Notes from the visit, for whoever picks this up. The customer is a gift brand that sells only through its own web shop. They want a flying ball: a small toy helicopter whose body is a ball that lights up, launched from a child's hand, with an infrared remote to start and stop it. Nobody steers it. It sinks until there is a hand or the floor below, then must climb away before touching.

Returns hurt them. Most come from broken rotors and from toys that will not fly out of the box. So a rotor that hits a finger or a wall has to give way and fly again, the toy must survive a 2 m fall onto a hard floor, and it must fly without trimming.

Their figures:
- Ball no more than 60 mm across, for small hands. Rotor sweep under 165 mm and height under 120 mm.
- Flying weight 24.5 g.
- 3.7 V supply, 3 W in hover, 0.09 h of flight on a charge.
- Recharged from a USB type A port (5 V) within 45 minutes. Nothing may run while it is plugged in.
- A blocked rotor must cut the power by itself.
- The remote works from 5 m away, indoors.
- Toy safety rules apply: any replaceable cell sits behind a cover that needs a tool, and the cover's fixings stay attached.

Volume is 300,000 a year. They want to pay no more than 5 US dollars ex works, with remote and charging lead.

On our side, we are moulders with hand assembly. Our presses do not reliably fill a body cover thinner than 0.8 mm, and the benches have small hand presses and screwdrivers, with no station for adjusting single toys.

**Design reasoning**

**What hovering costs**

My weight estimate is 25.6 g, so hover takes 0.0256 × 9.81 = 0.251 N. A rotor 147 mm across sweeps 0.017 m², and the ideal power is 0.251^1.5 / √(2 × 1.2 × 0.017) = 0.62 W. Small, thin blades waste more than half, so I allow 1.38 W at the shafts: 4.36 mN m for both rotors together at 3,020 rpm. That is an estimate, still to be tested.

**Two rotors, one motor**

A single rotor would spin the ball the other way. A tail rotor cures that, but it takes room from the main disc inside the same 165 mm and needs a drive of its own. Two rotors on one mast, turning opposite ways, use the whole width. Driving each with its own motor adds 2.8 g and the price of a motor, and the two speeds must then be matched. At 5 dollars, one motor drives both through gears. The lower blades have 1° more pitch, because they work in the upper rotor's wash and the two torques must balance.

The motor is a 7 × 16.5 mm coreless type, 18,000 rpm per volt, which gives 0.53 mN m per amp. Driving the rotors directly would take 4.36 / 0.53 = 8.2 A. Through 11.6 to 1 at 80 % efficiency it takes 4.36 / (0.53 × 11.6 × 0.8) + 0.1 = 0.99 A. At full power on 3.7 V the rotors reach about 3,400 rpm and lift (3,400 / 3,020)² = 1.27 times the weight.

**Gears at the foot of the mast**

One stage of 11.6 to 1 from a 7-tooth pinion needs 81 teeth, a wheel 24 mm across. Two stages stay small: 7 to 28 teeth, then 9 to 26, module 0.3. The 9-tooth pinion drives the inner shaft's gear directly and the outer tube's gear through a 12-tooth idler, so both rotors turn equally fast in opposite directions. The idler stands in front, where its two tooth forces nearly cancel: its pin carries about 0.4 of one tooth force, against 1.6 behind.

All bearings are plain. The tube's surface moves at only π × 2.2 mm × 57 rev/s = 0.39 m/s, and ball bearings would spend the price for nothing. Acetal gears run against nylon ones, except that the double gear and the idler are both nylon. The tube turns in two lands of the acetal frame. The 1 mm shaft turns in the cap, the tube gear and a brass bush at the tube's top. Lift passes from the shaft gear to the tube gear and on to the frame.

**Level flight without steering**

A gyro and servos would hold the ball level, but not at this price. Each rotor instead carries a weighted bar that tends to keep its plane and tilts the blades through a short link. A bar on the upper rotor alone would save parts; I fit both so that both rotors correct a tilt.

The lower bar rocks 20° each way, the upper one only 8°. With both on their stops, the spread upper blades pass about 0.5 mm above the lower weights. At 20° the upper blades' rear edges would sink about 1.5 mm further and strike them.

**Blades that give way**

Each polypropylene blade swings on a 3 mm boss in its grip, more than 100° either way, and straightens as the rotor spins up. A fixed blade would pass the whole blow to its root. Two screws open a grip, so a blade can be replaced.

**The ball and its weight**

The ball is two clear polypropylene shells, spherical inside and faceted outside, so that each facet shows the lights again. The wall is 0.85 mm at the facets' middles, just above what our presses fill. The skin alone weighs about 4π × 25.4² × 0.95 mm × 0.90 mg/mm³ = 6.9 g. Polypropylene is slightly hazy, but ABS weighs 1.05 mg/mm³, and would make the shells with their posts and ribs 9,500 mm³ × 0.15 mg/mm³ = 1.4 g heavier. Saving the 1.1 g I am still over would need a wall near 0.7 mm.

The seam runs through the mast. Mast, lamp, switch, charging socket and receiver all leave along it, so neither shell needs a slide in its mould. Three posts carry the frame and a fourth the board. Ribs stand 0.1 mm from the mast's bearing sleeve and take a knock on the mast. The cell balances the motor across the mast: 2.3 g × 13.5 mm against 2.8 g × 10.4 mm.

There are no legs. The hand launches the ball, and legs would add weight to a toy that is already too heavy.

**Sensing a hand through a clear wall**

A downward infrared lamp and a 38 kHz receiver look for a reflection; the receiver also hears the remote. In a clear ball the lamp would light the receiver directly, so it sits in a black silicone sleeve that ends at the ball's surface and is sealed behind.

**Supply, charging and remote**

The cell holds 75 mAh. At 0.15 A it charges in half an hour, plus a slower finish, which needs a cell rated for it. A cell still hot from flying could catch fire, so it is bought with a thermistor, which holds the charger off outside the rated temperatures. The socket's break contact shuts off the main switch while the plug is in. A stalled motor would draw 3.7 / (0.67 + 0.56) = 3.0 A, and the cell's protection opens at 2 A. Three cell leads and two motor leads loop behind the frame to the board; none crosses a turning joint.

The remote is 42 × 30 mm, with one button moulded on a springy neck and a coin cell. Its cover screw turns free in the base once undone, and stays there.

**Making 300,000 a year**

Nearly every plastic piece is moulded; the mast's cover sleeve is cut from tubing. The frame parts in the plane of its web, with one slide from below for the gearbox and one from above for the motor seat. Pins, shaft and bush are headed from wire, which wastes less metal and time than turning. The mast tube is cut from hard-drawn stock.

Motor, pins and rotor hubs go in with hand presses while the gearbox is open, so an anvil can stand under the tube's gear and then under the shaft. The bars and links snap on. The double gear and cap follow, then the cell, whose leads are soldered. Board and drive drop into the front shell, and four screws close the ball. They also open it for service.

**Check against the brief**

- Ball 52.6 mm over the switch knob (limit 60), sweep 147 mm (165), height 109 mm (120): met.
- Ball that lights up: not shown. The lights, controller, charger and power transistors aren't in the model yet; they have to be placed on the board and their weight checked against my estimate.
- Weight: missed, 25.6 g against 24.5 g, even with polypropylene shells. The last 1.1 g has to be worked out of all the other pieces, since frame and bare board together weigh only about 3 g.
- Supply 3.7 V: met. Hover power: missed. The motor's 0.99 A at 85 % duty is 0.84 A from the cell, or 3.1 W. With the lights at full brightness the electronics would add 0.2 W, so the controller dims them in flight until the electronics take 0.1 W: 3.2 W together.
- Flight time: missed. 0.075 × 3.7 / 3.2 = 0.087 h. Both misses come from the weight: at 24.5 g the motor's share would be 3.1 × (24.5 / 25.6)^1.5 = 2.9 W. With the electronics that would bring 3.0 W and 0.075 × 3.7 / 3.0 = 0.092 h. That leaves almost nothing to spare, and the hover power is an estimate and the cell may give less than 75 mAh at this current, so both must be measured at the lower weight.
- Charging from USB type A: 30 minutes at constant current; the slower finish, and the wait until a cell hot from flying has cooled, are to be tested against the 45 minutes. Nothing runs while plugged in: met.
- Blocked rotor: met for a stall at full power, also at 3.16 V (2.6 A, or 2.3 A with the winding 65 K warmer). At reduced power a stall can draw less than 2 A from the cell; that case, and a rotor that only rubs, depend on the controller's firmware and are to be tested. For both, a 0.02 Ω resistor on the board reads the motor's current, so that the firmware can cut a held motor before it overheats.
- Remote at 5 m, turning back from a hand, flying again after a blade strike, the 2 m fall and flight without trimming: to be tested. The fall's 0.0256 × 9.81 × 2 = 0.5 J can land on the mast's tip, so bending of the 1 mm shaft must be worked out first.
- Remote cover: met, with a captive screw. The other toy safety rules, such as those on small parts, have still to be gone through for every piece.
- Shell wall: met, 0.85 mm against 0.8 mm.
- Price: not costed. Pieces, moulds and assembly must be added up against the 5 dollars before release. One motor, passive bars and plain bearings serve it.

One weak spot remains. A folded upper blade can brush the lower bar in the first turns, until it swings out. This stays open: the height limit leaves 11 mm to raise the upper rotor, and I have to work out how much of it the blade needs.

I have yet to take the last 1.1 g out of the model that follows. That holds up its release, since power and flight time hang on the weight.

design.py (build123d, millimetres) builds the pieces and their assembly, and ends with product, the parts list, where each made piece names the folder of its shop programs. Part 1 of 2:

FILE: design.py
"""Flying ball: a faceted ball under two coaxial rotors, with its remote and charging lead."""
import functools
import math

from build123d import *


DRAFT = 0.6
STANDING = (Align.CENTER, Align.CENTER, Align.MIN)
HANGING = (Align.CENTER, Align.CENTER, Align.MAX)

# ---- Ball. Its pieces and the drive are drawn about the ball's centre; the seam is y = 0.
BALL_Z = 26
BALL_R = 25.8  # to the middle of a facet
ROOM_R = 24.95  # the inside is a sphere, so that each facet is a lens and shows the lights once more
BALL_WALL = 0.9  # of bosses and their floors
SEAM_DRAFT = 3
# Each shell has a rosette of wedges round a small flat, then rings of hexagons: how many, their angle from the pole, and their stagger.
FACET_RINGS = [(16, 15, 0.5), (16, 33, 0), (16, 46, 0.5), (24, 59, 0.5), (24, 73, 0), (24, 90 - SEAM_DRAFT, 0.5)]
POLE_RISE = 0.4
MAST_HOLE_D = 2.9
EARS = [(-17.6, 7), (-4.6, 19.8), (11.5, -0.8)]  # x, z of the posts that carry the frame
EAR_D, EAR_T = 4.8, 1.5
POST_D, POST_PROUD = 2.8, 0.85
POST_HOLE_D, FREE_HOLE_D = 2.95, 3.2  # the top ear locates the frame, the others are free
BOSS_D, RECESS_D = 4.4, 2.6
RIB_T = 0.9
COLLAR_Z, COLLAR_W, COLLAR_PLAY = 22.8, 6.8, 0.2  # takes a knock on the mast from the frame's sleeve

# ---- Thread-forming screws
SCREW_D, SCREW_PITCH, SCREW_L = 1.4, 0.45, 4
HUB_SCREW_L = 2.5
HEAD_D, HEAD_H = 2.4, 0.6
PILOT_D, CLEAR_D = 1.1, 1.5

# ---- Gear train, 11.6 to 1 for both rotors
MODULE, PRESSURE_ANGLE, BACKLASH = 0.3, 20, 0.06
PINION_TEETH, WHEEL_TEETH, SMALL_TEETH, IDLER_TEETH, OUTPUT_TEETH = 7, 28, 9, 12, 26
SHIFT = 0.3  # plus on the compound gear's pinion and the idler, minus on the output gears
FLOAT = 0.04  # the axes stand this much closer, since the gears float apart in their bearings
OUTPUT_CENTRES = MODULE * (SMALL_TEETH + OUTPUT_TEETH) / 2 - FLOAT
IDLER_CENTRES = 3.31 - FLOAT  # between the two shifted pinions
IDLER_R = MODULE * (IDLER_TEETH + OUTPUT_TEETH) / 2 - FLOAT
COMPOUND_X = -OUTPUT_CENTRES
MOTOR_X = COMPOUND_X - MODULE * (PINION_TEETH + WHEEL_TEETH) / 2 + FLOAT / 2
# The idler lies in front, where the forces of its two meshes nearly cancel.
IDLER_ANGLE = 180 + math.degrees(math.acos((OUTPUT_CENTRES ** 2 + IDLER_R ** 2 - IDLER_CENTRES ** 2) / (2 * OUTPUT_CENTRES * IDLER_R)))
IDLER_XY = (IDLER_R * math.cos(math.radians(IDLER_ANGLE)), IDLER_R * math.sin(math.radians(IDLER_ANGLE)))
RATIO = WHEEL_TEETH / PINION_TEETH * OUTPUT_TEETH / SMALL_TEETH
# Bottom and top of the teeth; gears that pass each other keep 0.3 apart when lift has taken up the end play.
TUBE_GEAR_Z = (-0.25, 1.35)
IDLER_Z = (-2.05, 1.35)
SHAFT_GEAR_Z = (-4.2, -2.6)
COMPOUND_PINION_TOP = -0.75
WHEEL_Z = (-5.75, -4.65)
TUBE_GEAR_TOP, TUBE_GEAR_FLOOR = 4.2, 0.8
END_PLAY, THRUST_PLAY = 0.15, 0.05  # above and below each gear
PIN_D, PIN_BORE = 1, 1.1
PIN_TOP = 4.8
COMPOUND_PIN_D = 1.6  # above its shoulder, which is the gear's upper thrust face
PIN_HEAD_D, PIN_HEAD_H = 1.7, 0.5
PRESS, PIN_PRESS = 0.065, 0.03  # interference of the plain tube, and of the knurled pins and shaft
HUB_PRESS = 0.08  # the lower hub is tighter on the tube, since nylon swells in room air; it is moisture-conditioned before pressing
SEAT_BAND = 0.032  # each way, on the bores that grip the tube
MOTOR_PRESS, MOTOR_PLAY = 0.1, 0.14  # three lands grip the motor; between them its ring stands clear and can give
KNURL_L = 2.5  # on both ends of the shaft and on both pins
TOOTH_LEAD, BORE_LEAD = 0.25, 0.15  # chamfers that lead the gears into mesh and onto their pins

# ---- Motor and cell
MOTOR_D, MOTOR_L, MOTOR_SEAT = 7, 16.5, 1.9
MOTOR_SHAFT_D, MOTOR_SHAFT_L = 0.8, 7
PINION_L = 3.7
MOTOR_KV, MOTOR_OHMS, IDLE_AMPS = 18000, 0.67, 0.1  # rpm a volt, winding, and current without load
CELL_VOLTS, TRIP_AMPS = 3.7, 2  # at rest; the cell's protection opens at this current
SUPPLY_OHMS = 0.56  # cell with protection and leads, the two MOSFETs and the current resistor
HOVER_RPM, HOVER_TORQUE = 3020, 0.00436  # N m; both rotors and their bars, carrying the flyer's 25.6 g
GEAR_EFFICIENCY = 0.8
CELL_SIZE, CELL_EDGE = (6, 18, 14), 1.8
CELL_X, CELL_Z = 13.5, 9.9  # it balances the motor
FOAM_W, FOAM_T, FOAM_FITTED = 8, 1, 0.75  # a turn of tape over the cell's faces and ends holds it, and gives when it swells

# ---- Frame and gearbox cap
FRAME_WALL = 0.9
DECK_Z = (1.8, 2.7)
WEB_T = 1.0
RING_TOP = 12.5
SLEEVE_D, SLEEVE_BORE, SLEEVE_TOP = 4.2, 2.32, 24.3
SLEEVE_RELIEF = (9, 19)
FOOT_D, FOOT_TOP = 5.9, 5.4
DRUM_D = 9.2
COLUMNS = [(-7.5, 6.1), (-7.5, -6.1)]
COLUMN_D, COLUMN_SEAT = 2.9, 0.5
CRADLE_W, CRADLE_H, CRADLE_DEPTH = CELL_SIZE[0] + 2 * FOAM_FITTED, CELL_SIZE[2] + 0.3, 7
CAP_Z, CAP_SEAT = (-7.75, -6.25), -7.25  # it carries a push on the mast; its screws' heads are sunk
FOOTSTEP_Z = -7.45

# ---- Mast
TUBE_D, TUBE_WALL = 2.2, 0.3  # hard-drawn and plain from end to end
TUBE_FOOT = BALL_Z + TUBE_GEAR_Z[0] + TUBE_GEAR_FLOOR
TUBE_TOP = 86.6  # the bush on it stays clear of the upper hub, however the cut lengths of tube and shaft fall
SHAFT_D, SHAFT_BORE, SHAFT_POINT = 1, 1.1, 0.2
SHAFT_FOOT = BALL_Z + FOOTSTEP_Z
SHAFT_TIP_D, SHAFT_TIP_L = 0.9, 3.2  # the upper hub's seat; with its knurl it still passes the bearings
MAST_SLEEVE_D, MAST_SLEEVE_WALL = 2.8, 0.25
BUSH_FLANGE, BUSH_L, BUSH_LEAD = 0.6, 2, (0.05, 0.2)
BUSH_D, BUSH_BORE = TUBE_D - 2 * TUBE_WALL - 0.1, SHAFT_BORE  # it floats between tube and upper hub

# ---- Rotor heads, drawn about the crossing of mast and blade axis; the span is x.
LOWER, UPPER = 1, -1  # sense of rotation, seen from above
ROTOR_Z = {LOWER: 62.4, UPPER: 92.7}
HUB_D, HUB_NECK_D = 3.6, 2.7
HUB_Z = {LOWER: (-4.4, 10.7), UPPER: (-4.9, 10.6)}
HUB_BORE_TOP = 6  # upper hub
HUB_LAND, HUB_PLAY = 3, 0.05  # each hub is tight over this length only, and slides on below it
HUB_SCREW_Z = 4.5  # a set screw, on the shaft's knurl
HUB_BOSS_D, HUB_BOSS_R = 2.9, 2.6
GRIP_TRUNNION_D, BAR_TRUNNION_D, TRUNNION_PLAY = 1.6, 1.2, 0.14
GRIP_TRUNNION_R, BAR_TRUNNION_R = 4.3, 2.7
SIDE_PLAY = 0.1
GRIP_BLOCK = (15.4, 6.2, 2.5)  # each half
GRIP_WAIST = 7.7
FORK_W, FORK_GAP, FORK_T = 5.6, 2, 1.2
PIVOT_X, PIVOT_D = 12.7, 3
PEG_X, PEG_CONE = 6, (0.85, 0.5, 1)  # radii and height of the cones that centre the halves
GRIP_WINDOW = (5.4, 5)
GRIP_BEAD = (1.2, 0.9, 0.4)  # radii and height of the beads over those cones
GRIP_STUD_R, BAR_STUD_R = 5.9, 6.3
STUD_BALL_D, STUD_NECK_D = 1.9, 1.1
STUD_DROP = FORK_GAP / 2
LINK_T, EYE_D, SOCKET_D = 1.1, 3.3, 2.02
EYE_SLIT = 0.4  # lets the eye spring over its ball
BAR_RISE, BAR_LEAD = 8.3, 50
BAR_ROCK = {LOWER: 20, UPPER: 8}  # on both stops the spread upper blades still pass 0.5 over the lower bar's weights
BAR_R, BAR_ROD_D = 39, 1.5
BAR_FRAME = (9.6, 5.8, 2.2)
CHEEK_D, THROAT_W = 3, 1.0
WEIGHT_D, WEIGHT_H, WEIGHT_RIM = 7.8, 4.5, 3.8
WEIGHT_CORE = (4.4, 3)  # from below, for even walls
GATE_PAD_D, GATE_PAD_Y = 0.9, 2.4  # on one cheek of the lower bar, which is filled from its middle
LOOP_W, LOOP_H, LOOP_T = 7.2, 7.7, 1.8
LINK_L = BAR_RISE + STUD_DROP

# ---- Blades, drawn about their pivot; y points toward the leading edge.
BLADE_L, BLADE_T = 60.8, 0.76
ROOT_D, ROOT_T = 6.2, 1.9
BLADE_PLAN = [(2, 1.7), (3.4, 1.7), (4.8, 4.6), (BLADE_L, 3.6), (BLADE_L, -6.4), (12.7, -12), (3.6, -1.7), (2, -1.7)]  # chords
BLADE_SECTIONS = {hand: [(-12, 0, 0, 0), (3.2, 0, 0, 0), (5.5, 0.55, 14, 0.011), (BLADE_L + 10, -droop, 8, 0.011)]  # x, height, pitch at y = 0, camber
                  for hand, droop in ((LOWER, 3.2), (UPPER, 1.7))}
PITCH_TRIM = {LOWER: 1, UPPER: 0}  # evens the two torques, since the lower rotor works in the upper one's wash
FOLD_FORWARD = 108  # until the blade meets its grip
FOLD_BACK = {LOWER: (109, 115), UPPER: (115, 109)}  # right and left blade: until it meets the link or the free stud

HEAD_TURN = 5
BAR_TILT = {LOWER: BAR_ROCK[LOWER], UPPER: 0}
BLADE_SWING = {LOWER: (0, 0), UPPER: (0, -32)}  # right and left blade

# ---- Main board, seen from its parts' side, about the ball's centre
BOARD_T, BOARD_R = 0.8, 24.2
BOARD_FACE = -1.5  # y of the parts' side
BOARD_TOP, WING_TOP, WING_X = -8, -4, (-7.5, 12.8)
BOARD_POST, BOARD_POST_HOLE_D = (7.2, -19.2), 3
WING_RIB = (22.4, -5.8)
EMITTER_AT = (-16.4, -12.3)
EMITTER_NOTCH = (-14, -10.8)
LED_D, LED_FLANGE_D, LED_L, LED_PITCH = 3, 3.8, 5.2, 2.54  # T-1 lamp
SHADE_D, SHADE_BORE, SHADE_MOUTH, SHADE_SLANT = 4.6, 3.6, -20, 39
SHADE_BACK = 1.3  # the sleeve stands this far behind the lamp, and is filled there, so that light leaves by its mouth alone
SWITCH_ANGLE, SWITCH_R = -22, 22.2
SWITCH_SIZE, SWITCH_TRAVEL, KNOB_W, KNOB_OUT = (9, 3.6, 3.5), 2, 1.5, 2.5
JACK_SIZE, JACK_MOUTH = (4.4, 7.4, 3), -25.5
BARREL_D, BARREL_L = 2, 8.5  # DC plug 2.0 x 0.6
RECEIVER_AT, RECEIVER_SIZE = (13, -15.9), (5, 2.8, 6.95)  # TSOP382
RESISTOR_AT, RESISTOR_SIZE = (9, -11), (3.2, 1.6, 0.6)  # reads the motor's current
LEG_D, LEG_HOLE_D, LEG_L = 0.5, 0.7, 1.5
EMITTER_LEGS = [(-LED_PITCH / 2, 3), (LED_PITCH / 2, 3)]
SWITCH_LEGS = [(-2.5, 0.6), (0, 0.6), (2.5, 0.6)]
JACK_LEGS = [(0, 3), (-1.5, -0.3), (1.5, -0.3)]
RECEIVER_LEGS = [(-2.54, 0.6), (0, 0.6), (2.54, 0.6)]
CELL_PADS = [(-11.9, -5.4), (-9.4, -5.4), (-14.4, -5.4)]  # plus, minus, thermistor
MOTOR_PADS = [(14.8, -5.6), (17.2, -5.6)]
WIRE_D, WIRE_HOLE_D = 0.6, 0.8

# ---- Remote, drawn about its button; the emitter points along +x and the seam is z = 0.
REMOTE_PLAN = [(-29, 0), (-27.2, 3.4), (-22.5, 7.4), (-15.5, 11.2), (-8, 14), (-1, 15), (5, 13.4), (9.6, 9.6), (13, 5), (18, 2)]
REMOTE_SLICES = [(0, 1), (1.6, 0.975), (3, 0.9), (4.1, 0.78), (4.8, 0.62)]  # height and scale
REMOTE_ROOM = [(-0.5, 0.9), (1.2, 0.885), (2.3, 0.825), (3.1, 0.73), (3.6, 0.6)]
REMOTE_H, REMOTE_WALL = 5.2, 1.3
SHOULDER_X = 9.6
DIAL_D, DIAL_RIDGES = 22.8, 12
BUTTON_D, BUTTON_GAP, BUTTON_NECK, BUTTON_ROOT = 12.2, 0.6, 2.8, -8.9
BUTTON_PLAY, BUTTON_NECK_T = 0.15, 1.1
NOSE_D, NOSE_X = 5.2, 12.8
LANYARD_X, LANYARD_D = -24.4, 3.2
# The screw is captive: threaded once through the base's web, it turns free there on its waist, and its thread backs out into a chamber
REMOTE_SCREW_X, REMOTE_SCREW_SEAT, REMOTE_WEB = -16.3, 3.7, 0.8
REMOTE_SCREW_L, WAIST_D, WAIST_L = 7, 1, 4.1
CHAMBER_D, SPIGOT_D, SPIGOT_HOLE_D = 1.6, 3.3, 3.6
NAIL_NOTCH = (1.5, 0.8)  # length and height, at the base's tail
REMOTE_PEGS, PEG_D, PEG_L, PEG_PRESS = [(4.8, 9.6), (4.8, -9.6)], 1.3, 1.6, 0.05  # round pegs in hexagon sockets
COIN_D, COIN_T, COIN_X = 12.5, 2.5, -0.4  # CR1225 to IEC 60086, 2.2 to 2.5 thick
CLIP_T, CLIP_W, CLIP_H = 0.25, 13.2, 3.18  # retainer Keystone 3000
CLIP_ENDS, CLIP_FEET = (-5.4, 6.7), (3.2, 18.9)  # mouth and back stop; width and span of its feet
CLIP_FREE = 2.1  # its two fingers reach this near the board when it is empty
TACT_SIZE, TACT_H, TACT_STEM_D, TACT_TRAVEL = (5.2, 5.2, 0.8), 1.5, 2, 0.25
REMOTE_LED_X = 9
REMOTE_AT, REMOTE_TURN = (150, 38), 111

# ---- Charging lead, drawn about its tie; the USB plug points along +x.
LEAD_AT, LEAD_TURN = (150, -22), -38
LEAD_D = 2.3
USB_SHELL, USB_WALL = (12, 12, 4.5), 0.3  # USB type A
USB_GRIP = (17, 15.5, 7.5)
USB_X = 31
BARREL_GRIP_D, BARREL_GRIP_L, BARREL_X = 6, 12, -31
TIE_D, TIE_W, TIE_T = 8.6, 2.4, 0.6
LEAD_RUN = [((6, 0, 3.75), (-1, 0, 0)), ((0, 1.1, 4.7), (-1, 0.2, 0.15)), ((-17, 7.5, 5.6), (-1, 0.25, 0.1)), ((-29, 1.5, 7.4), (0, -1, 0)),
            ((-19, -5.5, 5.6), (1, -0.1, -0.15)), ((0, -3.1, 4.7), (1, -0.1, 0)), ((12, -8.6, 7), (1, -0.4, 0.25)), ((22, -9.8, 8.8), (1, -0.1, 0)),
            ((26, -9.8, 5), (0, 0, -1)), ((22, -9.8, 1.2), (-1, 0.05, 0)), ((12, -8.4, 1.2), (-1, 0.4, 0.03)), ((0, -2.3, 2.5), (-1, 0.1, 0)),
            ((-12, -6.6, 2.2), (-1, -0.1, 0)), ((-18.5, -3.4, 7.2), (-0.5, 1, 0.5)), ((-15, 2.6, 7.8), (1, 0.4, -0.1)), ((0, -1, 6.4), (1, -0.35, 0)),
            ((8, -3.8, 7.2), (1, -0.3, 0)), ((12, -5.4, 4.2), (0, 0, -1)), ((7.5, -3.2, 1.3), (-1, 0.5, 0)), ((0, 0.3, 2.5), (-1, 0.15, 0.05)), ((-14, 0, 3), (-1, 0, 0))]


def polar(radius, angle):
    return radius * math.cos(math.radians(angle)), radius * math.sin(math.radians(angle))


def torque_at(amps):
    """What the motor gives at the two rotors together, in N m."""
    return (amps - IDLE_AMPS) * 30 / math.pi / MOTOR_KV * RATIO * GEAR_EFFICIENCY


def amps_at(rpm):
    return IDLE_AMPS + HOVER_TORQUE * (rpm / HOVER_RPM) ** 2 / torque_at(1 + IDLE_AMPS)


def full_speed(volts):
    """The rotors' rpm at full power, where back voltage and the drops in cell, board and winding take all of the cell's volts."""
    return max(rpm for rpm in range(0, 5000, 10) if rpm * RATIO / MOTOR_KV + amps_at(rpm) * (MOTOR_OHMS + SUPPLY_OHMS) <= volts)


def across(y):
    """The plane parallel to the seam at y; its x and y are the ball's x and z, and it faces the front."""
    return Plane.XZ.offset(-y)


# ============================================================ Ball

@functools.cache
def faceted_half(side):
    """The outside of a shell, cut facet by facet; side -1 is the front."""
    with BuildPart() as half:
        with BuildSketch(across(0)):
            Rectangle(3 * BALL_R, 3 * BALL_R)
        extrude(amount=-side * (BALL_R + POLE_RISE))
        for count, angle, stagger in FACET_RINGS:
            along, out = polar(BALL_R, angle)
            for k in range(count):
                x, z = polar(out, (k + stagger) * 360 / count)
                split(bisect_by=Plane((x, side * along, z), z_dir=(x, side * along, z)), keep=Keep.BOTTOM)
    return half.part


def dome(radius, side):
    """Half a sphere on the seam."""
    with BuildPart() as half:
        Sphere(radius, arc_size1=0, align=(Align.CENTER, Align.CENTER, Align.MIN), rotation=(-side * 90, 0, 0))
    return half.part


ON_BOARD = Location(Plane((0, BOARD_FACE, 0), x_dir=(-1, 0, 0), z_dir=(0, 1, 0)))
EMITTER_PLACE = Pos(*EMITTER_AT)
SWITCH_PLACE = Rot(0, 0, SWITCH_ANGLE) * Pos(0, -SWITCH_R)
JACK_PLACE = Pos(0, JACK_MOUTH + JACK_SIZE[1] / 2)
RECEIVER_PLACE = Pos(*RECEIVER_AT)
# x, z, and the two faces of what each post carries
POSTS = [(x, z, -EAR_T / 2, EAR_T / 2) for x, z in EARS] + [(-BOARD_POST[0], BOARD_POST[1], BOARD_FACE - BOARD_T, BOARD_FACE)]


@functools.cache
def seam_ports():
    """Openings on the seam for mast, emitter, switch, jack and receiver."""
    with BuildPart() as ports:
        with Locations((0, 0, SLEEVE_TOP)):
            Cylinder(MAST_HOLE_D / 2, 4, align=STANDING)
        with Locations((-EMITTER_AT[0], 0, EMITTER_AT[1])):
            Cylinder(SHADE_D / 2 + 0.15, 14, align=HANGING)
        with Locations(ON_BOARD * SWITCH_PLACE * Pos(0, -3.5, SWITCH_SIZE[2] / 2)):
            Box(KNOB_W + SWITCH_TRAVEL + 0.8, 3, KNOB_W + 0.6)
        with Locations(ON_BOARD * JACK_PLACE * Pos(0, -3, -BOARD_FACE)):
            Box(JACK_SIZE[0] + 0.4, 4, JACK_SIZE[2] + 0.4)
        with BuildSketch(across(0)):
            with Locations((-RECEIVER_AT[0], RECEIVER_AT[1] - 5)):
                Rectangle(RECEIVER_SIZE[0] + 0.4, 9)
        extrude(amount=-(RECEIVER_SIZE[2] + BOARD_FACE + 0.3), taper=1)
    return ports.part


def stop_ribs(side):
    """Ribs that hold the cell's ends and the board's wings, back the mast and keep the motor in its ring."""
    wing_face = BOARD_FACE - BOARD_T if side < 0 else BOARD_FACE + 0.1
    with BuildPart() as ribs:
        with BuildSketch(across(side * (CELL_SIZE[1] / 2 + FOAM_FITTED))):
            with Locations((CELL_X, CELL_Z)):
                Rectangle(RIB_T, FOAM_W - 1)
                Rectangle(CELL_SIZE[0] - 1, RIB_T)
        extrude(amount=-side * 14, taper=-DRAFT)
        with BuildSketch(across(wing_face)):
            with Locations((WING_RIB[0] + 2, WING_RIB[1]), (-WING_RIB[0] - 2, WING_RIB[1])):
                Rectangle(4, RIB_T)
        extrude(amount=-side * 14, taper=-DRAFT)
        with BuildSketch(across(side * 0.1)):
            with Locations((0, COLLAR_Z)):
                Rectangle(COLLAR_W, RIB_T, align=(Align.CENTER, Align.MIN))
        extrude(amount=-side * 14, taper=-DRAFT)
        Cylinder((SLEEVE_D + COLLAR_PLAY) / 2, BALL_R, align=STANDING, mode=Mode.SUBTRACT)
        if side < 0:
            with BuildSketch(across(-1.6)):
                with Locations((MOTOR_X, MOTOR_SEAT + MOTOR_L + 0.3)):
                    Rectangle(RIB_T, 6, align=(Align.CENTER, Align.MIN))
            extrude(amount=14, taper=-DRAFT)
    return ribs.part


def shell_room(side):
    """Where posts and ribs may stand: into the wall, and inside the other half's rim."""
    with BuildPart() as room:
        add(dome((BALL_R + ROOM_R) / 2, side))
        with BuildSketch(across(0)):
            Circle(ROOM_R - 0.45)
        extrude(amount=side * 3, taper=3)
    return room.part


@functools.cache
def make_front_shell():
    with BuildPart() as fittings:
        for x, z, seat, face in POSTS:
            with BuildSketch(across(face + POST_PROUD)):
                with Locations((x, z)):
                    Circle(POST_D / 2)
            extrude(amount=BALL_R, taper=-DRAFT)
            with BuildSketch(across(seat)):
                with Locations(Pos(x, z) * Rot(0, 0, math.degrees(math.atan2(z, x)))):
                    with Locations((-EAR_D / 2, 0)):
                        Rectangle(EAR_D, RIB_T, align=(Align.MIN, Align.CENTER))
            extrude(amount=BALL_R, taper=-DRAFT)
        add(stop_ribs(-1))
        add(shell_room(-1), mode=Mode.INTERSECT)
    with BuildPart() as shell:
        add(faceted_half(-1))
        add(dome(ROOM_R, -1), mode=Mode.SUBTRACT)
        add(fittings.part)
        add(seam_ports(), mode=Mode.SUBTRACT)
        for x, z, seat, face in POSTS:
            with Locations(across(face + POST_PROUD) * Pos(x, z)):
                Cylinder(PILOT_D / 2, SCREW_L, align=STANDING, mode=Mode.SUBTRACT)
    return shell.part


@functools.cache
def screw_recesses():
    """The deep recesses of the four shell screws."""
    with BuildPart() as recesses:
        for x, z, seat, face in POSTS:
            with BuildSketch(across(face + POST_PROUD + BALL_WALL)):
                with Locations((x, z)):
                    Circle(RECESS_D / 2)
            extrude(amount=-BALL_R - 2, taper=-DRAFT)
    return recesses.part


@functools.cache
def make_rear_shell():
    with BuildPart() as fittings:
        for x, z, seat, face in POSTS:
            with BuildSketch(across(face)):
                with Locations((x, z)):
                    Circle(BOSS_D / 2)
            extrude(amount=-BALL_R, taper=-DRAFT)
        add(stop_ribs(1))
        add(shell_room(1), mode=Mode.INTERSECT)
    with BuildPart() as shell:
        add(faceted_half(1))
        add(dome(ROOM_R, 1), mode=Mode.SUBTRACT)
        add(fittings.part)
        add(seam_ports(), mode=Mode.SUBTRACT)
        add(screw_recesses(), mode=Mode.SUBTRACT)
        for x, z, seat, face in POSTS:
            with Locations(across(face) * Pos(x, z)):
                Cylinder(POST_HOLE_D / 2, POST_PROUD, align=HANGING, mode=Mode.SUBTRACT)
                Cylinder(CLEAR_D / 2, POST_PROUD + 2 * BALL_WALL, align=HANGING, mode=Mode.SUBTRACT)
    return shell.part


def make_screw(length=SCREW_L, waist=0.0):
    with BuildPart() as screw:
        Cylinder(HEAD_D / 2, HEAD_H, align=STANDING)
        fillet(screw.edges().sort_by(Axis.Z)[-1], 0.35)
        Cylinder(SCREW_D / 2, length, align=HANGING)
        chamfer(screw.edges().sort_by(Axis.Z)[0], 0.25)
        with BuildSketch(Plane.XY.offset(HEAD_H)):
            Rectangle(1.4, 0.3)
            Rectangle(0.3, 1.4)
        extrude(amount=-0.45, mode=Mode.SUBTRACT)
        if waist:
            with BuildSketch():
                Circle(SCREW_D)
                Circle(WAIST_D / 2, mode=Mode.SUBTRACT)
            extrude(amount=-waist, mode=Mode.SUBTRACT)
    return screw.part


# ============================================================ Frame and gearbox

def deck_outline(motor_seat):
    """Plan of the gearbox: the drum round the output gears and the two columns."""
    with BuildSketch() as plan:
        Circle(DRUM_D / 2 + FRAME_WALL)
        with Locations(*COLUMNS):
            Circle(COLUMN_D / 2 + FRAME_WALL)
        (x, y), pad, drum = COLUMNS[0], COLUMN_D / 2 + FRAME_WALL, DRUM_D / 2 + FRAME_WALL
        side = [(1.8, drum - 0.3), (x + 0.8, y + pad - 0.15), (x - pad + 0.6, y + pad - 0.8), (MOTOR_X - 3.2, 3) if motor_seat else (x - 1.2, 3)]
        Polygon(*side, *[(u, -v) for u, v in side[::-1]], align=None)
        if motor_seat:
            with Locations((MOTOR_X, 0)):
                Circle(MOTOR_D / 2 + FRAME_WALL)
    return plan.sketch


@functools.cache
def make_frame():
    ring_r = MOTOR_D / 2 + FRAME_WALL
    deck_half = COLUMNS[0][1] + COLUMN_D
    with BuildPart() as deck:
        with BuildSketch(Plane.XY.offset(DECK_Z[0])):
            add(deck_outline(True))
        extrude(amount=2)
        with BuildSketch(Plane.YZ):  # its top falls away from the parting line
            Polygon((-deck_half, DECK_Z[0]), (deck_half, DECK_Z[0]), (deck_half, DECK_Z[1]), (0, DECK_Z[1] + 0.15), (-deck_half, DECK_Z[1]), align=None)
        extrude(amount=BALL_R, both=True, mode=Mode.INTERSECT)
    with BuildPart() as frame:
        # drum and columns under the deck
        with BuildSketch(Plane.XY.offset(DECK_Z[0])):
            Circle(DRUM_D / 2 + FRAME_WALL)
        extrude(amount=CAP_Z[1] - DECK_Z[0], taper=DRAFT)
        with BuildSketch(Plane.XY.offset(DECK_Z[0])):
            Circle(DRUM_D / 2 - 0.1)
        extrude(amount=CAP_Z[1] - DECK_Z[0], taper=-DRAFT, mode=Mode.SUBTRACT)
        with BuildSketch(Plane.XY.offset(DECK_Z[0])):
            with Locations((-DRUM_D / 2 - 1, 0)):
                Rectangle(DRUM_D, 2 * DRUM_D)
        extrude(amount=CAP_Z[1] - DECK_Z[0], taper=-DRAFT, mode=Mode.SUBTRACT)
        with BuildSketch(Plane.XY.offset(CAP_Z[1])):
            with Locations(*COLUMNS):
                Circle(COLUMN_D / 2)
        extrude(amount=DECK_Z[0] - CAP_Z[1], taper=-DRAFT)
        with Locations((*IDLER_XY, DECK_Z[0])):  # thrust face of the idler
            Cylinder(PIN_HEAD_D / 2, DECK_Z[0] - IDLER_Z[1] - END_PLAY, align=HANGING)
        with Locations((MOTOR_X, 0, DECK_Z[0])):  # floor of the motor's seat
            Cylinder(MOTOR_D / 2 + 0.5, DECK_Z[0] - MOTOR_SEAT + FRAME_WALL, align=HANGING)
        add(deck.part)
        # mast sleeve, motor ring and the block for the gear pins
        with Locations((0, 0, DECK_Z[0])):
            Cylinder(SLEEVE_D / 2, SLEEVE_TOP - DECK_Z[0], align=STANDING)
            Cylinder(FOOT_D / 2, FOOT_TOP - DECK_Z[0], align=STANDING)
        with Locations((MOTOR_X, 0, DECK_Z[0])):
            Cylinder(ring_r, RING_TOP - DECK_Z[0], align=STANDING)
        with BuildSketch(across(0), mode=Mode.PRIVATE) as pin_block:
            with Locations((IDLER_XY[0] - 0.5, DECK_Z[0] + 0.2)):
                Rectangle(4.6, PIN_TOP + FRAME_WALL - DECK_Z[0], align=(Align.CENTER, Align.MIN))
        extrude(pin_block.sketch, amount=1.4 - IDLER_XY[1], taper=1)
        extrude(pin_block.sketch, amount=-1.4, taper=1)
        # web, ears and cradle
        with BuildSketch(Plane.XZ):
            top_x, top_z = EARS[1]
            Polygon((-1.5, DECK_Z[1]), (-1.5, top_z), (top_x - 2, top_z), (top_x - 2, DECK_Z[1]), align=None)
            Polygon((1.5, DECK_Z[1]), (5, DECK_Z[1]), (5, -3), (EARS[2][0], -3), (EARS[2][0], CELL_Z), (CELL_X, CELL_Z + 4), (1.5, CELL_Z + 4), align=None)
            with Locations((EARS[0][0] + 2, EARS[0][1])):
                Rectangle(4, EAR_D - 1)
            with Locations((-4.1, 10.5), (4.8, 9)):
                SlotOverall(6, 2, rotation=90, mode=Mode.SUBTRACT)
        extrude(amount=WEB_T / 2, both=True)
        with BuildSketch(Plane.XZ):
            with Locations(*EARS):
                Circle(EAR_D / 2)
        extrude(amount=EAR_T / 2, both=True)
        with BuildSketch(Plane.XZ):
            with Locations((CELL_X, CELL_Z)):
                RectangleRounded(CRADLE_W + 2 * FRAME_WALL, CRADLE_H + 2 * FRAME_WALL, 2.6)
        extrude(amount=CRADLE_DEPTH / 2, both=True)
        with BuildSketch(Plane.XZ):
            with Locations((CELL_X, CELL_Z)):
                RectangleRounded(CRADLE_W, CRADLE_H, 1.7)
            with Locations(EARS[1]):
                Circle(POST_HOLE_D / 2)
            with Locations(EARS[0], EARS[2]):
                Circle(FREE_HOLE_D / 2)
        extrude(amount=CRADLE_DEPTH, both=True, mode=Mode.SUBTRACT)
        add(frame_upper_bores(), mode=Mode.SUBTRACT)
        add(frame_lower_bores(), mode=Mode.SUBTRACT)
        add(sleeve_relief(), mode=Mode.SUBTRACT)
        with BuildSketch(Plane.XZ):  # the motor's windows
            with Locations((MOTOR_X, 7.4)):
                RectangleRounded(3, 6, 0.5)
        extrude(amount=ring_r + 1, both=True, mode=Mode.SUBTRACT)
    return frame.part


def sleeve_relief():
    """The open channel between the two lands of the mast bearing."""
    with BuildPart() as relief:
        with BuildSketch(Plane.XY.offset(SLEEVE_RELIEF[0])):
            with Locations((0, 1.25)):
                SlotCenterToCenter(2.5, SLEEVE_BORE + 0.2, rotation=90)
        extrude(amount=SLEEVE_RELIEF[1] - SLEEVE_RELIEF[0])
    return relief.part


def frame_upper_bores():
    """Motor seat and upper land of the mast bearing."""
    with BuildPart() as bores:
        land, clear = (MOTOR_D - MOTOR_PRESS) / 2, (MOTOR_D + MOTOR_PLAY) / 2
        with BuildSketch(Plane.XY.offset(MOTOR_SEAT)):
            with Locations((MOTOR_X, 0)):
                Circle(clear)
                RegularPolygon(land, 3, major_radius=False, rotation=180, mode=Mode.INTERSECT)
        extrude(amount=RING_TOP - MOTOR_SEAT)
        with Locations((MOTOR_X, 0, RING_TOP)):
            Cone(land - 0.1, clear + 0.1, 1, align=HANGING)
        with Locations((0, 0, SLEEVE_RELIEF[1])):
            Cylinder(SLEEVE_BORE / 2, SLEEVE_TOP - SLEEVE_RELIEF[1], align=STANDING)
    return bores.part


def frame_lower_bores():
    """Room of the tube gear's hub, lower land of the mast bearing, and the holes for pinion, pins and screws."""
    thrust = TUBE_GEAR_TOP + END_PLAY
    with BuildPart() as bores:
        with BuildSketch(Plane.XZ):
            room, land = HUB_D / 2 + 0.3, SLEEVE_BORE / 2
            Polygon((0, DECK_Z[0]), (room + 0.05, DECK_Z[0]), (room, thrust), (land + 0.3, thrust), (land, thrust + 0.3),
                    (land, SLEEVE_RELIEF[0]), (0, SLEEVE_RELIEF[0]), align=None)
        revolve(axis=Axis.Z)
        with Locations((MOTOR_X, 0, MOTOR_SEAT)):
            Cylinder(1.7, FRAME_WALL, align=HANGING)
        for place, diameter in (((COMPOUND_X, 0), COMPOUND_PIN_D), (IDLER_XY, PIN_D)):
            with Locations((*place, IDLER_Z[1])):
                Cylinder((diameter - PIN_PRESS) / 2, PIN_TOP - IDLER_Z[1], align=STANDING)
        with Locations(*[(x, y, CAP_Z[1]) for x, y in COLUMNS]):
            Cylinder(PILOT_D / 2, SCREW_L, align=STANDING)
    return bores.part


def footstep_bores():
    with BuildPart() as bores:
        for x, mouth in ((0, CAP_Z[1]), (COMPOUND_X, WHEEL_Z[0] - THRUST_PLAY)):
            with Locations((x, 0)):
                add(bore_with_lead_in(SHAFT_BORE, mouth, mouth - FOOTSTEP_Z))
    return bores.part


def make_gearbox_cap():
    with BuildPart() as cap:
        with BuildSketch(Plane.XY.offset(CAP_Z[0])):
            add(deck_outline(False))
        extrude(amount=CAP_Z[1] - CAP_Z[0])
        with BuildSketch(Plane.XY.offset(CAP_Z[1])):  # sockets that locate it on the columns
            with Locations(*COLUMNS):
                Circle(COLUMN_D / 2 + FRAME_WALL)
                Circle(COLUMN_D / 2 + 0.06, mode=Mode.SUBTRACT)
            with Locations((COMPOUND_X, 0)):
                Circle(5, mode=Mode.SUBTRACT)
        extrude(amount=COLUMN_SEAT)
        with Locations((COMPOUND_X, 0, CAP_Z[1])):  # thrust face of the compound gear
            Cylinder(1.3, WHEEL_Z[0] - CAP_Z[1] - THRUST_PLAY, align=STANDING)
        with Locations((0, 0, CAP_Z[0]), (COMPOUND_X, 0, CAP_Z[0])):  # footsteps of the shaft and of the compound gear's pin
            Cylinder(1.3, CAP_Z[0] - FOOTSTEP_Z + FRAME_WALL, align=HANGING)
        add(footstep_bores(), mode=Mode.SUBTRACT)
        with BuildSketch(Plane.XY.offset(CAP_Z[0])):
            with Locations(*COLUMNS):
                Circle(CLEAR_D / 2)
            with PolarLocations(3.1, 3, -70, 210):
                Circle(0.8)
        extrude(amount=2, mode=Mode.SUBTRACT)
        with Locations(*[(x, y, CAP_SEAT) for x, y in COLUMNS]):
            Cylinder(RECESS_D / 2, 1, align=HANGING, mode=Mode.SUBTRACT)
    return cap.part


def gear_outline(teeth, shift=0.0, addendum=1.0):
    """Involute teeth, the first on +x."""
    angle = math.radians(PRESSURE_ANGLE)
    pitch = MODULE * teeth / 2
    base, tip, root = pitch * math.cos(angle), pitch + MODULE * (addendum + shift), pitch - MODULE * (1.3 - shift)

    def half_tooth(r):
        roll = math.acos(min(base / r, 1))
        at_pitch = (math.pi / 2 + 2 * shift * math.tan(angle)) / teeth - BACKLASH / 4 / pitch
        return math.degrees(at_pitch + math.tan(angle) - angle - math.tan(roll) + roll)

    start, step = max(base, root), 360 / teeth
    with BuildSketch() as outline:
        with BuildLine():
            for middle in (k * step for k in range(teeth)):
                for way in (-1, 1):
                    ThreePointArc([polar(r, middle + way * half_tooth(r)) for r in (start, (start + tip) / 2, tip)])
                    if root < start:
                        Line([polar(r, middle + way * half_tooth(r)) for r in (root, start)])
                Line([polar(tip, middle + way * half_tooth(tip)) for way in (-1, 1)])
                Line(polar(root, middle + half_tooth(root)), polar(root, middle + step - half_tooth(root)))
        make_face()
    return outline.sketch


def bore_with_lead_in(diameter, mouth, depth):
    """A bore that starts at z = mouth and runs down by depth (up, if that is negative)."""
    lead = math.copysign(0.3, depth)
    with BuildPart() as bore:
        with BuildSketch(Plane.XZ):
            Polygon((0, mouth), (diameter / 2 + BORE_LEAD, mouth), (diameter / 2, mouth - lead), (diameter / 2, mouth - depth), (0, mouth - depth), align=None)
        revolve(axis=Axis.Z)
    return bore.part


def toothed(teeth, foot, top, shift=0.0, addendum=1.0, leads=(0, 0)):
    """A ring of teeth between two heights; leads: the chamfers at their lower and upper ends."""
    tip = MODULE * (teeth / 2 + addendum + shift) + 0.05
    with BuildPart() as wheel:
        with BuildSketch(Plane.XZ) as blank:
            with Locations((0, foot)):
                Rectangle(tip, top - foot, align=Align.MIN)
            for end, lead in zip((0, -1), leads):
                if lead:
                    chamfer(blank.vertices().group_by(Axis.Y)[end].sort_by(Axis.X)[-1], lead + 0.05)
        revolve(axis=Axis.Z)
        with BuildSketch(Plane.XY.offset(foot)):
            add(gear_outline(teeth, shift, addendum))
        extrude(amount=top - foot, mode=Mode.INTERSECT)
    return wheel.part


def make_compound_gear():
    with BuildPart() as gear:
        add(toothed(WHEEL_TEETH, *WHEEL_Z, addendum=0.8, leads=(0, TOOTH_LEAD)))
        add(toothed(SMALL_TEETH, WHEEL_Z[1], COMPOUND_PINION_TOP, SHIFT, addendum=0.9, leads=(0, TOOTH_LEAD)))
        add(bore_with_lead_in(PIN_BORE, COMPOUND_PINION_TOP, COMPOUND_PINION_TOP - WHEEL_Z[0]), mode=Mode.SUBTRACT)
    return gear.part


def make_idler():
    """It goes on either way up."""
    with BuildPart() as gear:
        add(toothed(IDLER_TEETH, *IDLER_Z, SHIFT, leads=(TOOTH_LEAD, TOOTH_LEAD)))
        for mouth in IDLER_Z:
            add(bore_with_lead_in(PIN_BORE, mouth, mouth - sum(IDLER_Z) / 2), mode=Mode.SUBTRACT)
    return gear.part


def make_tube_gear():
    with BuildPart() as gear:
        with BuildSketch(Plane.XY.offset(TUBE_GEAR_Z[0])):
            add(gear_outline(OUTPUT_TEETH, -SHIFT))
        extrude(amount=TUBE_GEAR_Z[1] - TUBE_GEAR_Z[0])
        with Locations((0, 0, TUBE_GEAR_Z[1])):
            Cylinder(HUB_D / 2 + 0.1, TUBE_GEAR_TOP - TUBE_GEAR_Z[1], align=STANDING)
        add(bore_with_lead_in(TUBE_D - PRESS, TUBE_GEAR_TOP, TUBE_GEAR_TOP - TUBE_GEAR_Z[0] - TUBE_GEAR_FLOOR), mode=Mode.SUBTRACT)
        add(bore_with_lead_in(SHAFT_BORE, TUBE_GEAR_Z[0], -TUBE_GEAR_FLOOR), mode=Mode.SUBTRACT)  # the shaft's lower bearing
    return gear.part


def make_shaft_gear():
    top = TUBE_GEAR_Z[0] - THRUST_PLAY
    with BuildPart() as gear:
        with BuildSketch(Plane.XY.offset(SHAFT_GEAR_Z[0])):
            add(gear_outline(OUTPUT_TEETH, -SHIFT))
        extrude(amount=SHAFT_GEAR_Z[1] - SHAFT_GEAR_Z[0])
        with Locations((0, 0, SHAFT_GEAR_Z[1])):
            Cylinder(1.5, top - SHAFT_GEAR_Z[1], align=STANDING)
        add(bore_with_lead_in(SHAFT_D - PIN_PRESS, top, top - SHAFT_GEAR_Z[0]), mode=Mode.SUBTRACT)
    return gear.part


IDLER_PIN_L = PIN_TOP - IDLER_Z[0] + THRUST_PLAY


def make_idler_pin():
    with BuildPart() as pin:
        Cylinder(PIN_HEAD_D / 2, PIN_HEAD_H, align=HANGING)
        fillet(pin.edges().sort_by(Axis.Z)[0], 0.2)
        Cylinder(PIN_D / 2, IDLER_PIN_L, align=STANDING)
        chamfer(pin.edges().sort_by(Axis.Z)[-1], 0.3, 0.15)
    return pin.part


COMPOUND_PIN_Z = COMPOUND_PINION_TOP + END_PLAY
COMPOUND_PIN_ENDS = (FOOTSTEP_Z + 0.2 - COMPOUND_PIN_Z, PIN_TOP - COMPOUND_PIN_Z)
PIN_POINT = 0.2


def make_compound_pin():
    """Drawn about its shoulder; it is shut in between frame and cap."""
    with BuildPart() as pin:
        Cylinder(COMPOUND_PIN_D / 2, COMPOUND_PIN_ENDS[1], align=STANDING)
        Cylinder(PIN_D / 2, -COMPOUND_PIN_ENDS[0], align=HANGING)
        rims = pin.edges().sort_by(Axis.Z)
        chamfer([rims[0], rims[-1]], PIN_POINT)
    return pin.part


def make_motor():
    with BuildPart() as can:
        Cylinder(MOTOR_D / 2, MOTOR_L, align=STANDING)
        fillet(can.edges().filter_by(GeomType.CIRCLE), 0.3)
        Cylinder(1.2, 0.5, align=HANGING)
        Cylinder(MOTOR_SHAFT_D / 2 + 0.02, 2 * (MOTOR_L - 2), mode=Mode.SUBTRACT)
    return can.part


def make_motor_shaft():
    with BuildPart() as shaft:
        with Locations((0, 0, -MOTOR_SHAFT_L)):
            Cylinder(MOTOR_SHAFT_D / 2, MOTOR_SHAFT_L + MOTOR_L - 2, align=STANDING)
    return shaft.part


def make_pinion():
    with BuildPart() as pinion:
        add(toothed(PINION_TEETH, 0, PINION_L, leads=(TOOTH_LEAD, 0)))
        Hole(MOTOR_SHAFT_D / 2 - 0.02)
    return pinion.part


def make_cell():
    with BuildPart() as cell:
        Box(*CELL_SIZE)
        fillet(cell.edges(), CELL_EDGE)
    return cell.part


def make_cell_tape():
    """Drawn as wound; the cradle and the shells' ribs squeeze it by a quarter."""
    with BuildPart() as tape:
        with BuildSketch():
            RectangleRounded(CELL_SIZE[0] + 2 * FOAM_T, CELL_SIZE[1] + 2 * FOAM_T, CELL_EDGE + FOAM_T)
            RectangleRounded(*CELL_SIZE[:2], CELL_EDGE, mode=Mode.SUBTRACT)
        extrude(amount=FOAM_W / 2, both=True)
    return tape.part


# ============================================================ Mast

TUBE_L = TUBE_TOP - TUBE_FOOT
SHAFT_L = ROTOR_Z[UPPER] + HUB_BORE_TOP - SHAFT_FOOT
# A hollow steel punch, as deep as the sleeve is long, presses the lower hub down until it stops on the tube's end; sleeve and bush slip on after it.
MAST_SLEEVE_L = TUBE_TOP - ROTOR_Z[LOWER] - HUB_Z[LOWER][1]


def make_tube():
    with BuildPart() as tube:
        Cylinder(TUBE_D / 2, TUBE_L, align=STANDING)
        Hole(TUBE_D / 2 - TUBE_WALL)
    return tube.part


def shaft_profile():
    """Radius and height, from foot to tip."""
    wire, tip, step = SHAFT_D / 2, SHAFT_TIP_D / 2, SHAFT_L - SHAFT_TIP_L
    return [(0, 0), (wire - SHAFT_POINT, 0), (wire, SHAFT_POINT), (wire, step - 0.15), (tip, step), (tip, SHAFT_L - SHAFT_POINT), (tip - 0.1, SHAFT_L), (0, SHAFT_L)]


def make_shaft():
    with BuildPart() as shaft:
        with BuildSketch(Plane.XZ):
            Polygon(*shaft_profile(), align=None)
        revolve(axis=Axis.Z)
    return shaft.part


def make_mast_sleeve():
    with BuildPart() as sleeve:
        Cylinder(MAST_SLEEVE_D / 2, MAST_SLEEVE_L, align=STANDING)
        Hole(MAST_SLEEVE_D / 2 - MAST_SLEEVE_WALL)
    return sleeve.part


def make_mast_bush():
    with BuildPart() as bush:
        Cylinder(MAST_SLEEVE_D / 2, BUSH_FLANGE, align=STANDING)
        Cylinder(BUSH_D / 2, BUSH_L, align=HANGING)
        chamfer(bush.edges().sort_by(Axis.Z)[0], BUSH_LEAD[1], BUSH_LEAD[0])
        Hole(BUSH_BORE / 2)
    return bush.part


# ============================================================ Rotor heads

HUB_SKEW = (90 - BAR_LEAD) / 2  # each pair of trunnions lies this far from the hub's own x axis


def trunnions(hand):
    """Height, direction, reach and diameter of the trunnions for grip and bar."""
    return [(0, hand * HUB_SKEW, GRIP_TRUNNION_R, GRIP_TRUNNION_D), (BAR_RISE, -hand * HUB_SKEW, BAR_TRUNNION_R, BAR_TRUNNION_D)]


def hub_trunnions(hand):
    with BuildPart() as pins:
        for z, angle, reach, diameter in trunnions(hand):
            with Locations(Pos(0, 0, z) * Rot(0, 0, angle) * Rot(0, 90, 0)):
                Cylinder(diameter / 2, 2 * reach)
        chamfer(pins.edges().filter_by(GeomType.CIRCLE), 0.15)
    return pins.part


def hub_bore(hand):
    """It slides over the mast, and is tight only at its upper land."""
    foot = HUB_Z[hand][0]
    mast, tight, top = (TUBE_D, TUBE_D - HUB_PRESS, HUB_Z[LOWER][1]) if hand == LOWER else (SHAFT_D, SHAFT_TIP_D - PIN_PRESS, HUB_BORE_TOP)
    free, land = (mast + HUB_PLAY) / 2, top - HUB_LAND
    with BuildPart() as bore:
        with BuildSketch(Plane.XZ):
            Polygon((0, foot), (free + BORE_LEAD, foot), (free, foot + 0.3), (free, land - 0.3), (tight / 2, land), (tight / 2, top), (0, top), align=None)
        revolve(axis=Axis.Z)
    return bore.part


def make_lower_hub():
    foot, top = HUB_Z[LOWER]
    with BuildPart() as hub:
        with Locations((0, 0, foot)):
            Cylinder(HUB_D / 2, top - foot, align=STANDING)
        chamfer(hub.edges().filter_by(GeomType.CIRCLE), 0.2)
        add(hub_trunnions(LOWER))
        add(hub_bore(LOWER), mode=Mode.SUBTRACT)
    return hub.part


def hub_boss():
    """The boss of the upper hub's screw; its corners are turned off so that the grip passes over it."""
    with BuildPart() as boss:
        with BuildSketch(Plane.YZ):
            with Locations((0, HUB_SCREW_Z)):
                Circle(HUB_BOSS_D / 2)
        extrude(amount=-HUB_BOSS_R)
        Cylinder(HUB_BOSS_R, BAR_RISE, align=STANDING, mode=Mode.INTERSECT)
    return boss.part


def make_upper_hub():
    foot, top = HUB_Z[UPPER]
    drum, neck = HUB_D / 2, HUB_NECK_D / 2
    with BuildPart() as hub:
        with BuildSketch(Plane.XZ):
            Polygon((0, foot), (drum - 0.2, foot), (drum - 0.2, foot + 1.2), (neck, foot + 1.5), (neck, -2.2), (drum, -1.6), (drum, 1.6), (neck, 2.2),
                    (neck, BAR_RISE - 2.2), (drum, BAR_RISE - 1.8), (drum, top - 0.3), (drum - 0.3, top), (0, top), align=None)
        revolve(axis=Axis.Z)
        add(hub_trunnions(UPPER))
        add(hub_boss())
        with BuildSketch(Plane.YZ):
            with Locations((0, HUB_SCREW_Z)):
                Circle(PILOT_D / 2)
        extrude(amount=-HUB_BOSS_R, mode=Mode.SUBTRACT)
        add(hub_bore(UPPER), mode=Mode.SUBTRACT)
    return hub.part


def ball_studs(root, reach):
    """Two ball studs on the x axis, from the root of the neck to the middle of the ball; the link goes on either."""
    with BuildPart() as studs:
        with BuildSketch():
            Polygon((root, 0), (reach, 0), (reach, STUD_NECK_D / 2), (reach - 1.5, STUD_NECK_D / 2), (root, 0.9), align=None)
            with Locations((reach, 0)):
                Circle(STUD_BALL_D / 2)
            split(bisect_by=Plane.XZ, keep=Keep.BOTTOM)
        revolve(axis=Axis.X)
        mirror(about=Plane.YZ)
    return studs.part


def grip_window():
    """The opening in each half of a grip; it passes the bar's trunnions, and flares so that the grip can rock."""
    with BuildPart() as window:
        with BuildSketch():
            RectangleRounded(*GRIP_WINDOW, 0.8)
        extrude(amount=GRIP_BLOCK[2], taper=-9)
    return window.part


def grip_half():
    """What both halves of a grip share, drawn as the upper one."""
    length, width, height = GRIP_BLOCK
    with BuildPart() as half:
        with BuildSketch() as block:
            Polygon(*[(sx * x, sy * y) for sx, sy, way in ((1, 1, 1), (-1, 1, -1), (-1, -1, 1), (1, -1, -1))
                      for x, y in ((length / 2, width / 2), (3, GRIP_WAIST / 2))[::way]], align=None)
            fillet(block.vertices(), 0.8)
        extrude(amount=height)
        chamfer(half.edges().group_by(Axis.Z)[-1], 0.25)
        with BuildSketch(Plane.XY.offset(FORK_GAP / 2)):
            SlotCenterToCenter(2 * PIVOT_X, FORK_W)
        extrude(amount=FORK_T)
        add(grip_window(), mode=Mode.SUBTRACT)
        with Locations(Rot(0, 90, 0)):
            Cylinder((GRIP_TRUNNION_D + TRUNNION_PLAY) / 2, 2 * (GRIP_TRUNNION_R + SIDE_PLAY), mode=Mode.SUBTRACT)
    return half.part


def make_grip_top():
    with BuildPart() as top:
        add(grip_half())
        with Locations((PIVOT_X, 0), (-PIVOT_X, 0)):
            Hole(CLEAR_D / 2)
        with Locations((PEG_X, 0), (-PEG_X, 0)):
            Cone(PEG_CONE[0] + 0.03, PEG_CONE[1], PEG_CONE[2] + 0.1, align=STANDING, mode=Mode.SUBTRACT)
            with Locations((0, 0, GRIP_BLOCK[2])):
                Cone(*GRIP_BEAD, align=STANDING)
    return top.part


def make_grip_bottom():
    with BuildPart() as bottom:
        add(grip_half(), rotation=(180, 0, 0))
        with Locations((PEG_X, 0), (-PEG_X, 0)):
            Cone(*PEG_CONE, align=STANDING)
        with Locations((0, 0, -STUD_DROP)):
            add(ball_studs(GRIP_WAIST / 2 - 0.4, GRIP_STUD_R), rotation=(0, 0, 90))
        with Locations((PIVOT_X, 0), (-PIVOT_X, 0)):
            Cylinder(PIVOT_D / 2, FORK_GAP)
            Hole(PILOT_D / 2)
    return bottom.part


def bar_window(hand):
    """The opening for the hub; its ends stop the rocking."""
    rock = math.radians(BAR_ROCK[hand])
    reach = (HUB_D / 2 + BAR_FRAME[2] / 2 * math.sin(rock)) / math.cos(rock)
    with BuildSketch() as window:
        SlotOverall(2 * reach, HUB_D + 2 * SIDE_PLAY)
    return window.sketch


def keyhole():
    """The bar snaps down over its trunnions."""
    with BuildSketch() as slot:
        Circle((BAR_TRUNNION_D + TRUNNION_PLAY) / 2)
        Polygon((-THROAT_W / 2, 0), (-THROAT_W / 2, -0.7), (-0.8, -CHEEK_D / 2), (0.8, -CHEEK_D / 2), (THROAT_W / 2, -0.7), (THROAT_W / 2, 0), align=None)
    return slot.sketch

def arch(half_width, height, shoulder):
    """A round-topped arch on the x axis, which has narrowed by shoulder at about half its height."""
    with BuildSketch() as shape:
        with BuildLine():
            Spline((-half_width, 0), (shoulder - half_width, 0.55 * height), (0, height), (half_width - shoulder, 0.55 * height), (half_width, 0), tangents=((0.04, 1), (0.04, -1)))
            Line((-half_width, 0), (half_width, 0))
        make_face()
    return shape.sketch


def loop_opening():
    return arch(HUB_D / 2 + SIDE_PLAY + 0.02, LOOP_H - 1.5, 0.15)


def loop_wedge():
    """The loop thins toward its top."""
    with BuildPart() as wedge:
        with BuildSketch(Plane.XZ):
            Trapezoid(LOOP_T, LOOP_H + 1, 87, align=(Align.CENTER, Align.MIN))
        extrude(amount=LOOP_W, both=True)
    return wedge.part


def bar_loop():
    """The loop that tops the mast."""
    with BuildPart() as loop:
        with BuildSketch(Plane.YZ):
            add(arch(LOOP_W / 2, LOOP_H, 0.45))
            add(loop_opening(), mode=Mode.SUBTRACT)
        extrude(amount=LOOP_T, both=True)
        add(loop_wedge(), mode=Mode.INTERSECT)
    return loop.part


def weight_cores():
    diameter, depth = WEIGHT_CORE
    with BuildPart() as cores:
        with Locations((BAR_R, 0, -WEIGHT_H / 2), (-BAR_R, 0, -WEIGHT_H / 2)):
            Cone(diameter / 2, diameter / 2 - 0.1, depth, align=STANDING)
        fillet(cores.edges().group_by(Axis.Z)[-1], 0.5)
    return cores.part


def make_bar(hand):
    length, width, height = BAR_FRAME
    with BuildPart() as weight:
        with BuildSketch(Plane.XZ) as section:
            with BuildLine():
                edge, rim, crown = WEIGHT_D / 2 - 0.2, WEIGHT_RIM / 2, WEIGHT_H / 2
                Polyline((edge, rim), (1.5, crown), (0, crown), (0, -crown), (1.5, -crown), (edge, -rim))
                ThreePointArc((edge, rim), (WEIGHT_D / 2, 0), (edge, -rim))
            make_face()
            fillet(section.vertices().group_by(Axis.X)[-1], 0.5)
        revolve(axis=Axis.Z)
    with BuildPart() as bar:
        with BuildSketch():
            Polygon((0, 0), (BAR_R, 0), (BAR_R, BAR_ROD_D / 2), (9, BAR_ROD_D / 2), (length / 2 - 1, 1), (0, 1), align=None)
        revolve(axis=Axis.X)
        mirror(about=Plane.YZ)
        with Locations((BAR_R, 0), (-BAR_R, 0)):
            add(weight.part)
        add(weight_cores(), mode=Mode.SUBTRACT)
        with BuildSketch():
            Ellipse(length / 2, width / 2)
        extrude(amount=height / 2, both=True)
        with BuildSketch(Plane.XZ):
            Circle(CHEEK_D / 2)
        extrude(amount=LOOP_W / 2 + 0.05 if hand == UPPER else width / 2 + 0.05, both=True)
        add(ball_studs(2.9, BAR_STUD_R), rotation=(0, 0, hand * (90 - BAR_LEAD)))
        with BuildSketch():
            add(bar_window(hand))
        extrude(amount=CHEEK_D, both=True, mode=Mode.SUBTRACT)
        if hand == UPPER:
            add(bar_loop())
        else:
            with Locations((0, GATE_PAD_Y)):
                Cylinder(GATE_PAD_D / 2, WEIGHT_H / 2, align=STANDING)
        with BuildSketch(Plane.XZ):
            add(keyhole())
        extrude(amount=LOOP_W / 2 + 0.2, both=True, mode=Mode.SUBTRACT)
    return bar.part


def make_lower_bar():
    return make_bar(LOWER)


def make_upper_bar():
    return make_bar(UPPER)


def make_link():
    eyes = [(0, 0), (LINK_L, 0)]
    with BuildPart() as link:
        with BuildSketch() as plan:
            with Locations(*eyes):
                Circle(EYE_D / 2)
            Rectangle(LINK_L, LINK_T + 0.1, align=(Align.MIN, Align.CENTER))
            fillet(plan.vertices().filter_by_position(Axis.X, 1, LINK_L - 1).filter_by(lambda v: abs(v.Y) > 0.1), 1)
        extrude(amount=LINK_T / 2, both=True)
        with Locations(*eyes):
            Sphere(SOCKET_D / 2, mode=Mode.SUBTRACT)
        with Locations((-EYE_D / 2, 0), (LINK_L + EYE_D / 2, 0)):
            Box(EYE_D, EYE_SLIT, LINK_T, mode=Mode.SUBTRACT)
    return link.part


def blade_sheet(hand, under, over):
    """The twisted, cambered sheet that a blade is cut from, between two heights about its middle surface."""
    with BuildPart() as sheet:
        for x, height, pitch, camber in BLADE_SECTIONS[hand]:
            slope = math.tan(math.radians(pitch + PITCH_TRIM[hand])) if pitch else 0
            line = [(hand * y, height + y * slope - camber * y * y) for y in (-22, -4, 14)]
            with BuildSketch(Plane.YZ.offset(x)):
                with BuildLine():
                    for lift in (under, over):
                        Spline([(y, z + lift) for y, z in line])
                    for y, z in (line[0], line[-1]):
                        Line((y, z + under), (y, z + over))
                make_face()
        loft(ruled=True)
    return sheet.part


def make_blade(hand):
    with BuildPart() as blade:
        with BuildSketch() as plan:
            Polygon(*[(x, hand * y) for x, y in BLADE_PLAN][::-hand], align=None)
            fillet(plan.vertices().filter_by_position(Axis.X, BLADE_L - 1, BLADE_L + 1), 2.5)
            fillet(plan.vertices().filter_by_position(Axis.X, 4, 13), 1.5)
        extrude(amount=12, both=True)
        add(blade_sheet(hand, -BLADE_T / 2, BLADE_T / 2), mode=Mode.INTERSECT)
        Cylinder(ROOT_D / 2, ROOT_T)
        with BuildSketch(Plane.XZ):  # the neck
            Polygon((2, -ROOT_T / 2), (3.3, -ROOT_T / 2), (7.5, 0.25), (7.5, 0.55), (5.5, ROOT_T / 2 + 0.25), (3.3, ROOT_T / 2), (2, ROOT_T / 2), align=None)
        extrude(amount=1, both=True)
        Hole(PIVOT_D / 2 + 0.08)
    return blade.part


def make_lower_blade():
    return make_blade(LOWER)


def make_upper_blade():
    return make_blade(UPPER)


# ============================================================ Main board and what stands on it

def lead_holes():
    """Holes for the legs of emitter, switch, jack and receiver."""
    parts = ((EMITTER_PLACE, EMITTER_LEGS), (SWITCH_PLACE, SWITCH_LEGS), (JACK_PLACE, JACK_LEGS), (RECEIVER_PLACE, RECEIVER_LEGS))
    return [place * Pos(*leg) for place, legs in parts for leg in legs]


def main_board_outline():
    with BuildSketch() as outline:
        Circle(BOARD_R)
        with Locations((0, WING_TOP)):
            Rectangle(3 * BOARD_R, 2 * BOARD_R, align=(Align.CENTER, Align.MIN), mode=Mode.SUBTRACT)
        with Locations((WING_X[0], BOARD_TOP)):
            RectangleRounded(WING_X[1] - WING_X[0], BOARD_R, 1, align=(Align.MIN, Align.MIN), mode=Mode.SUBTRACT)
        with Locations(EMITTER_NOTCH):
            RectangleRounded(BOARD_R, BOARD_R, 0.6, align=(Align.MAX, Align.MAX), mode=Mode.SUBTRACT)
    return outline.sketch


def make_main_board():
    with BuildPart() as board:
        with BuildSketch():
            add(main_board_outline())
            with Locations(BOARD_POST):
                Circle(BOARD_POST_HOLE_D / 2, mode=Mode.SUBTRACT)
            with Locations(*lead_holes()):
                Circle(LEG_HOLE_D / 2, mode=Mode.SUBTRACT)
            with Locations(*CELL_PADS, *MOTOR_PADS):
                Circle(WIRE_HOLE_D / 2, mode=Mode.SUBTRACT)
        extrude(amount=BOARD_T)
    return board.part


def legs(places, top=0.0):
    with BuildPart() as wires:
        with Locations(*[(x, y, -LEG_L) for x, y in places]):
            Cylinder(LEG_D / 2, LEG_L + top, align=STANDING)
    return wires.part


def make_emitter(height=-BOARD_FACE):
    """A 3 mm lamp that lies along -y, its legs bent down into the board."""
    with BuildPart() as lamp:
        with BuildSketch(Plane.XZ):
            with Locations((0, height)):
                Circle(LED_D / 2)
        extrude(amount=LED_L)
        fillet(lamp.edges().sort_by(Axis.Y)[0], LED_D / 2 - 0.1)
        with Locations(Plane.XZ * Pos(0, height)):
            Cylinder(LED_FLANGE_D / 2, 1, align=STANDING)
        for x, y in EMITTER_LEGS:
            with Locations(Plane.XZ * Pos(x, height)):
                Cylinder(LEG_D / 2 - 0.02, y, align=HANGING)
        add(legs(EMITTER_LEGS, height + LEG_D / 2))
    return lamp.part


SHADE_L = EMITTER_AT[1] + SHADE_BACK - SHADE_MOUTH


def make_emitter_sleeve():
    with BuildPart() as sleeve:
        Cylinder(SHADE_D / 2, SHADE_L + SHADE_D, align=HANGING)
        Hole(SHADE_BORE / 2)
        split(bisect_by=Plane((0, 0, -SHADE_L), z_dir=(-math.tan(math.radians(SHADE_SLANT)), 0, 1)))
    return sleeve.part
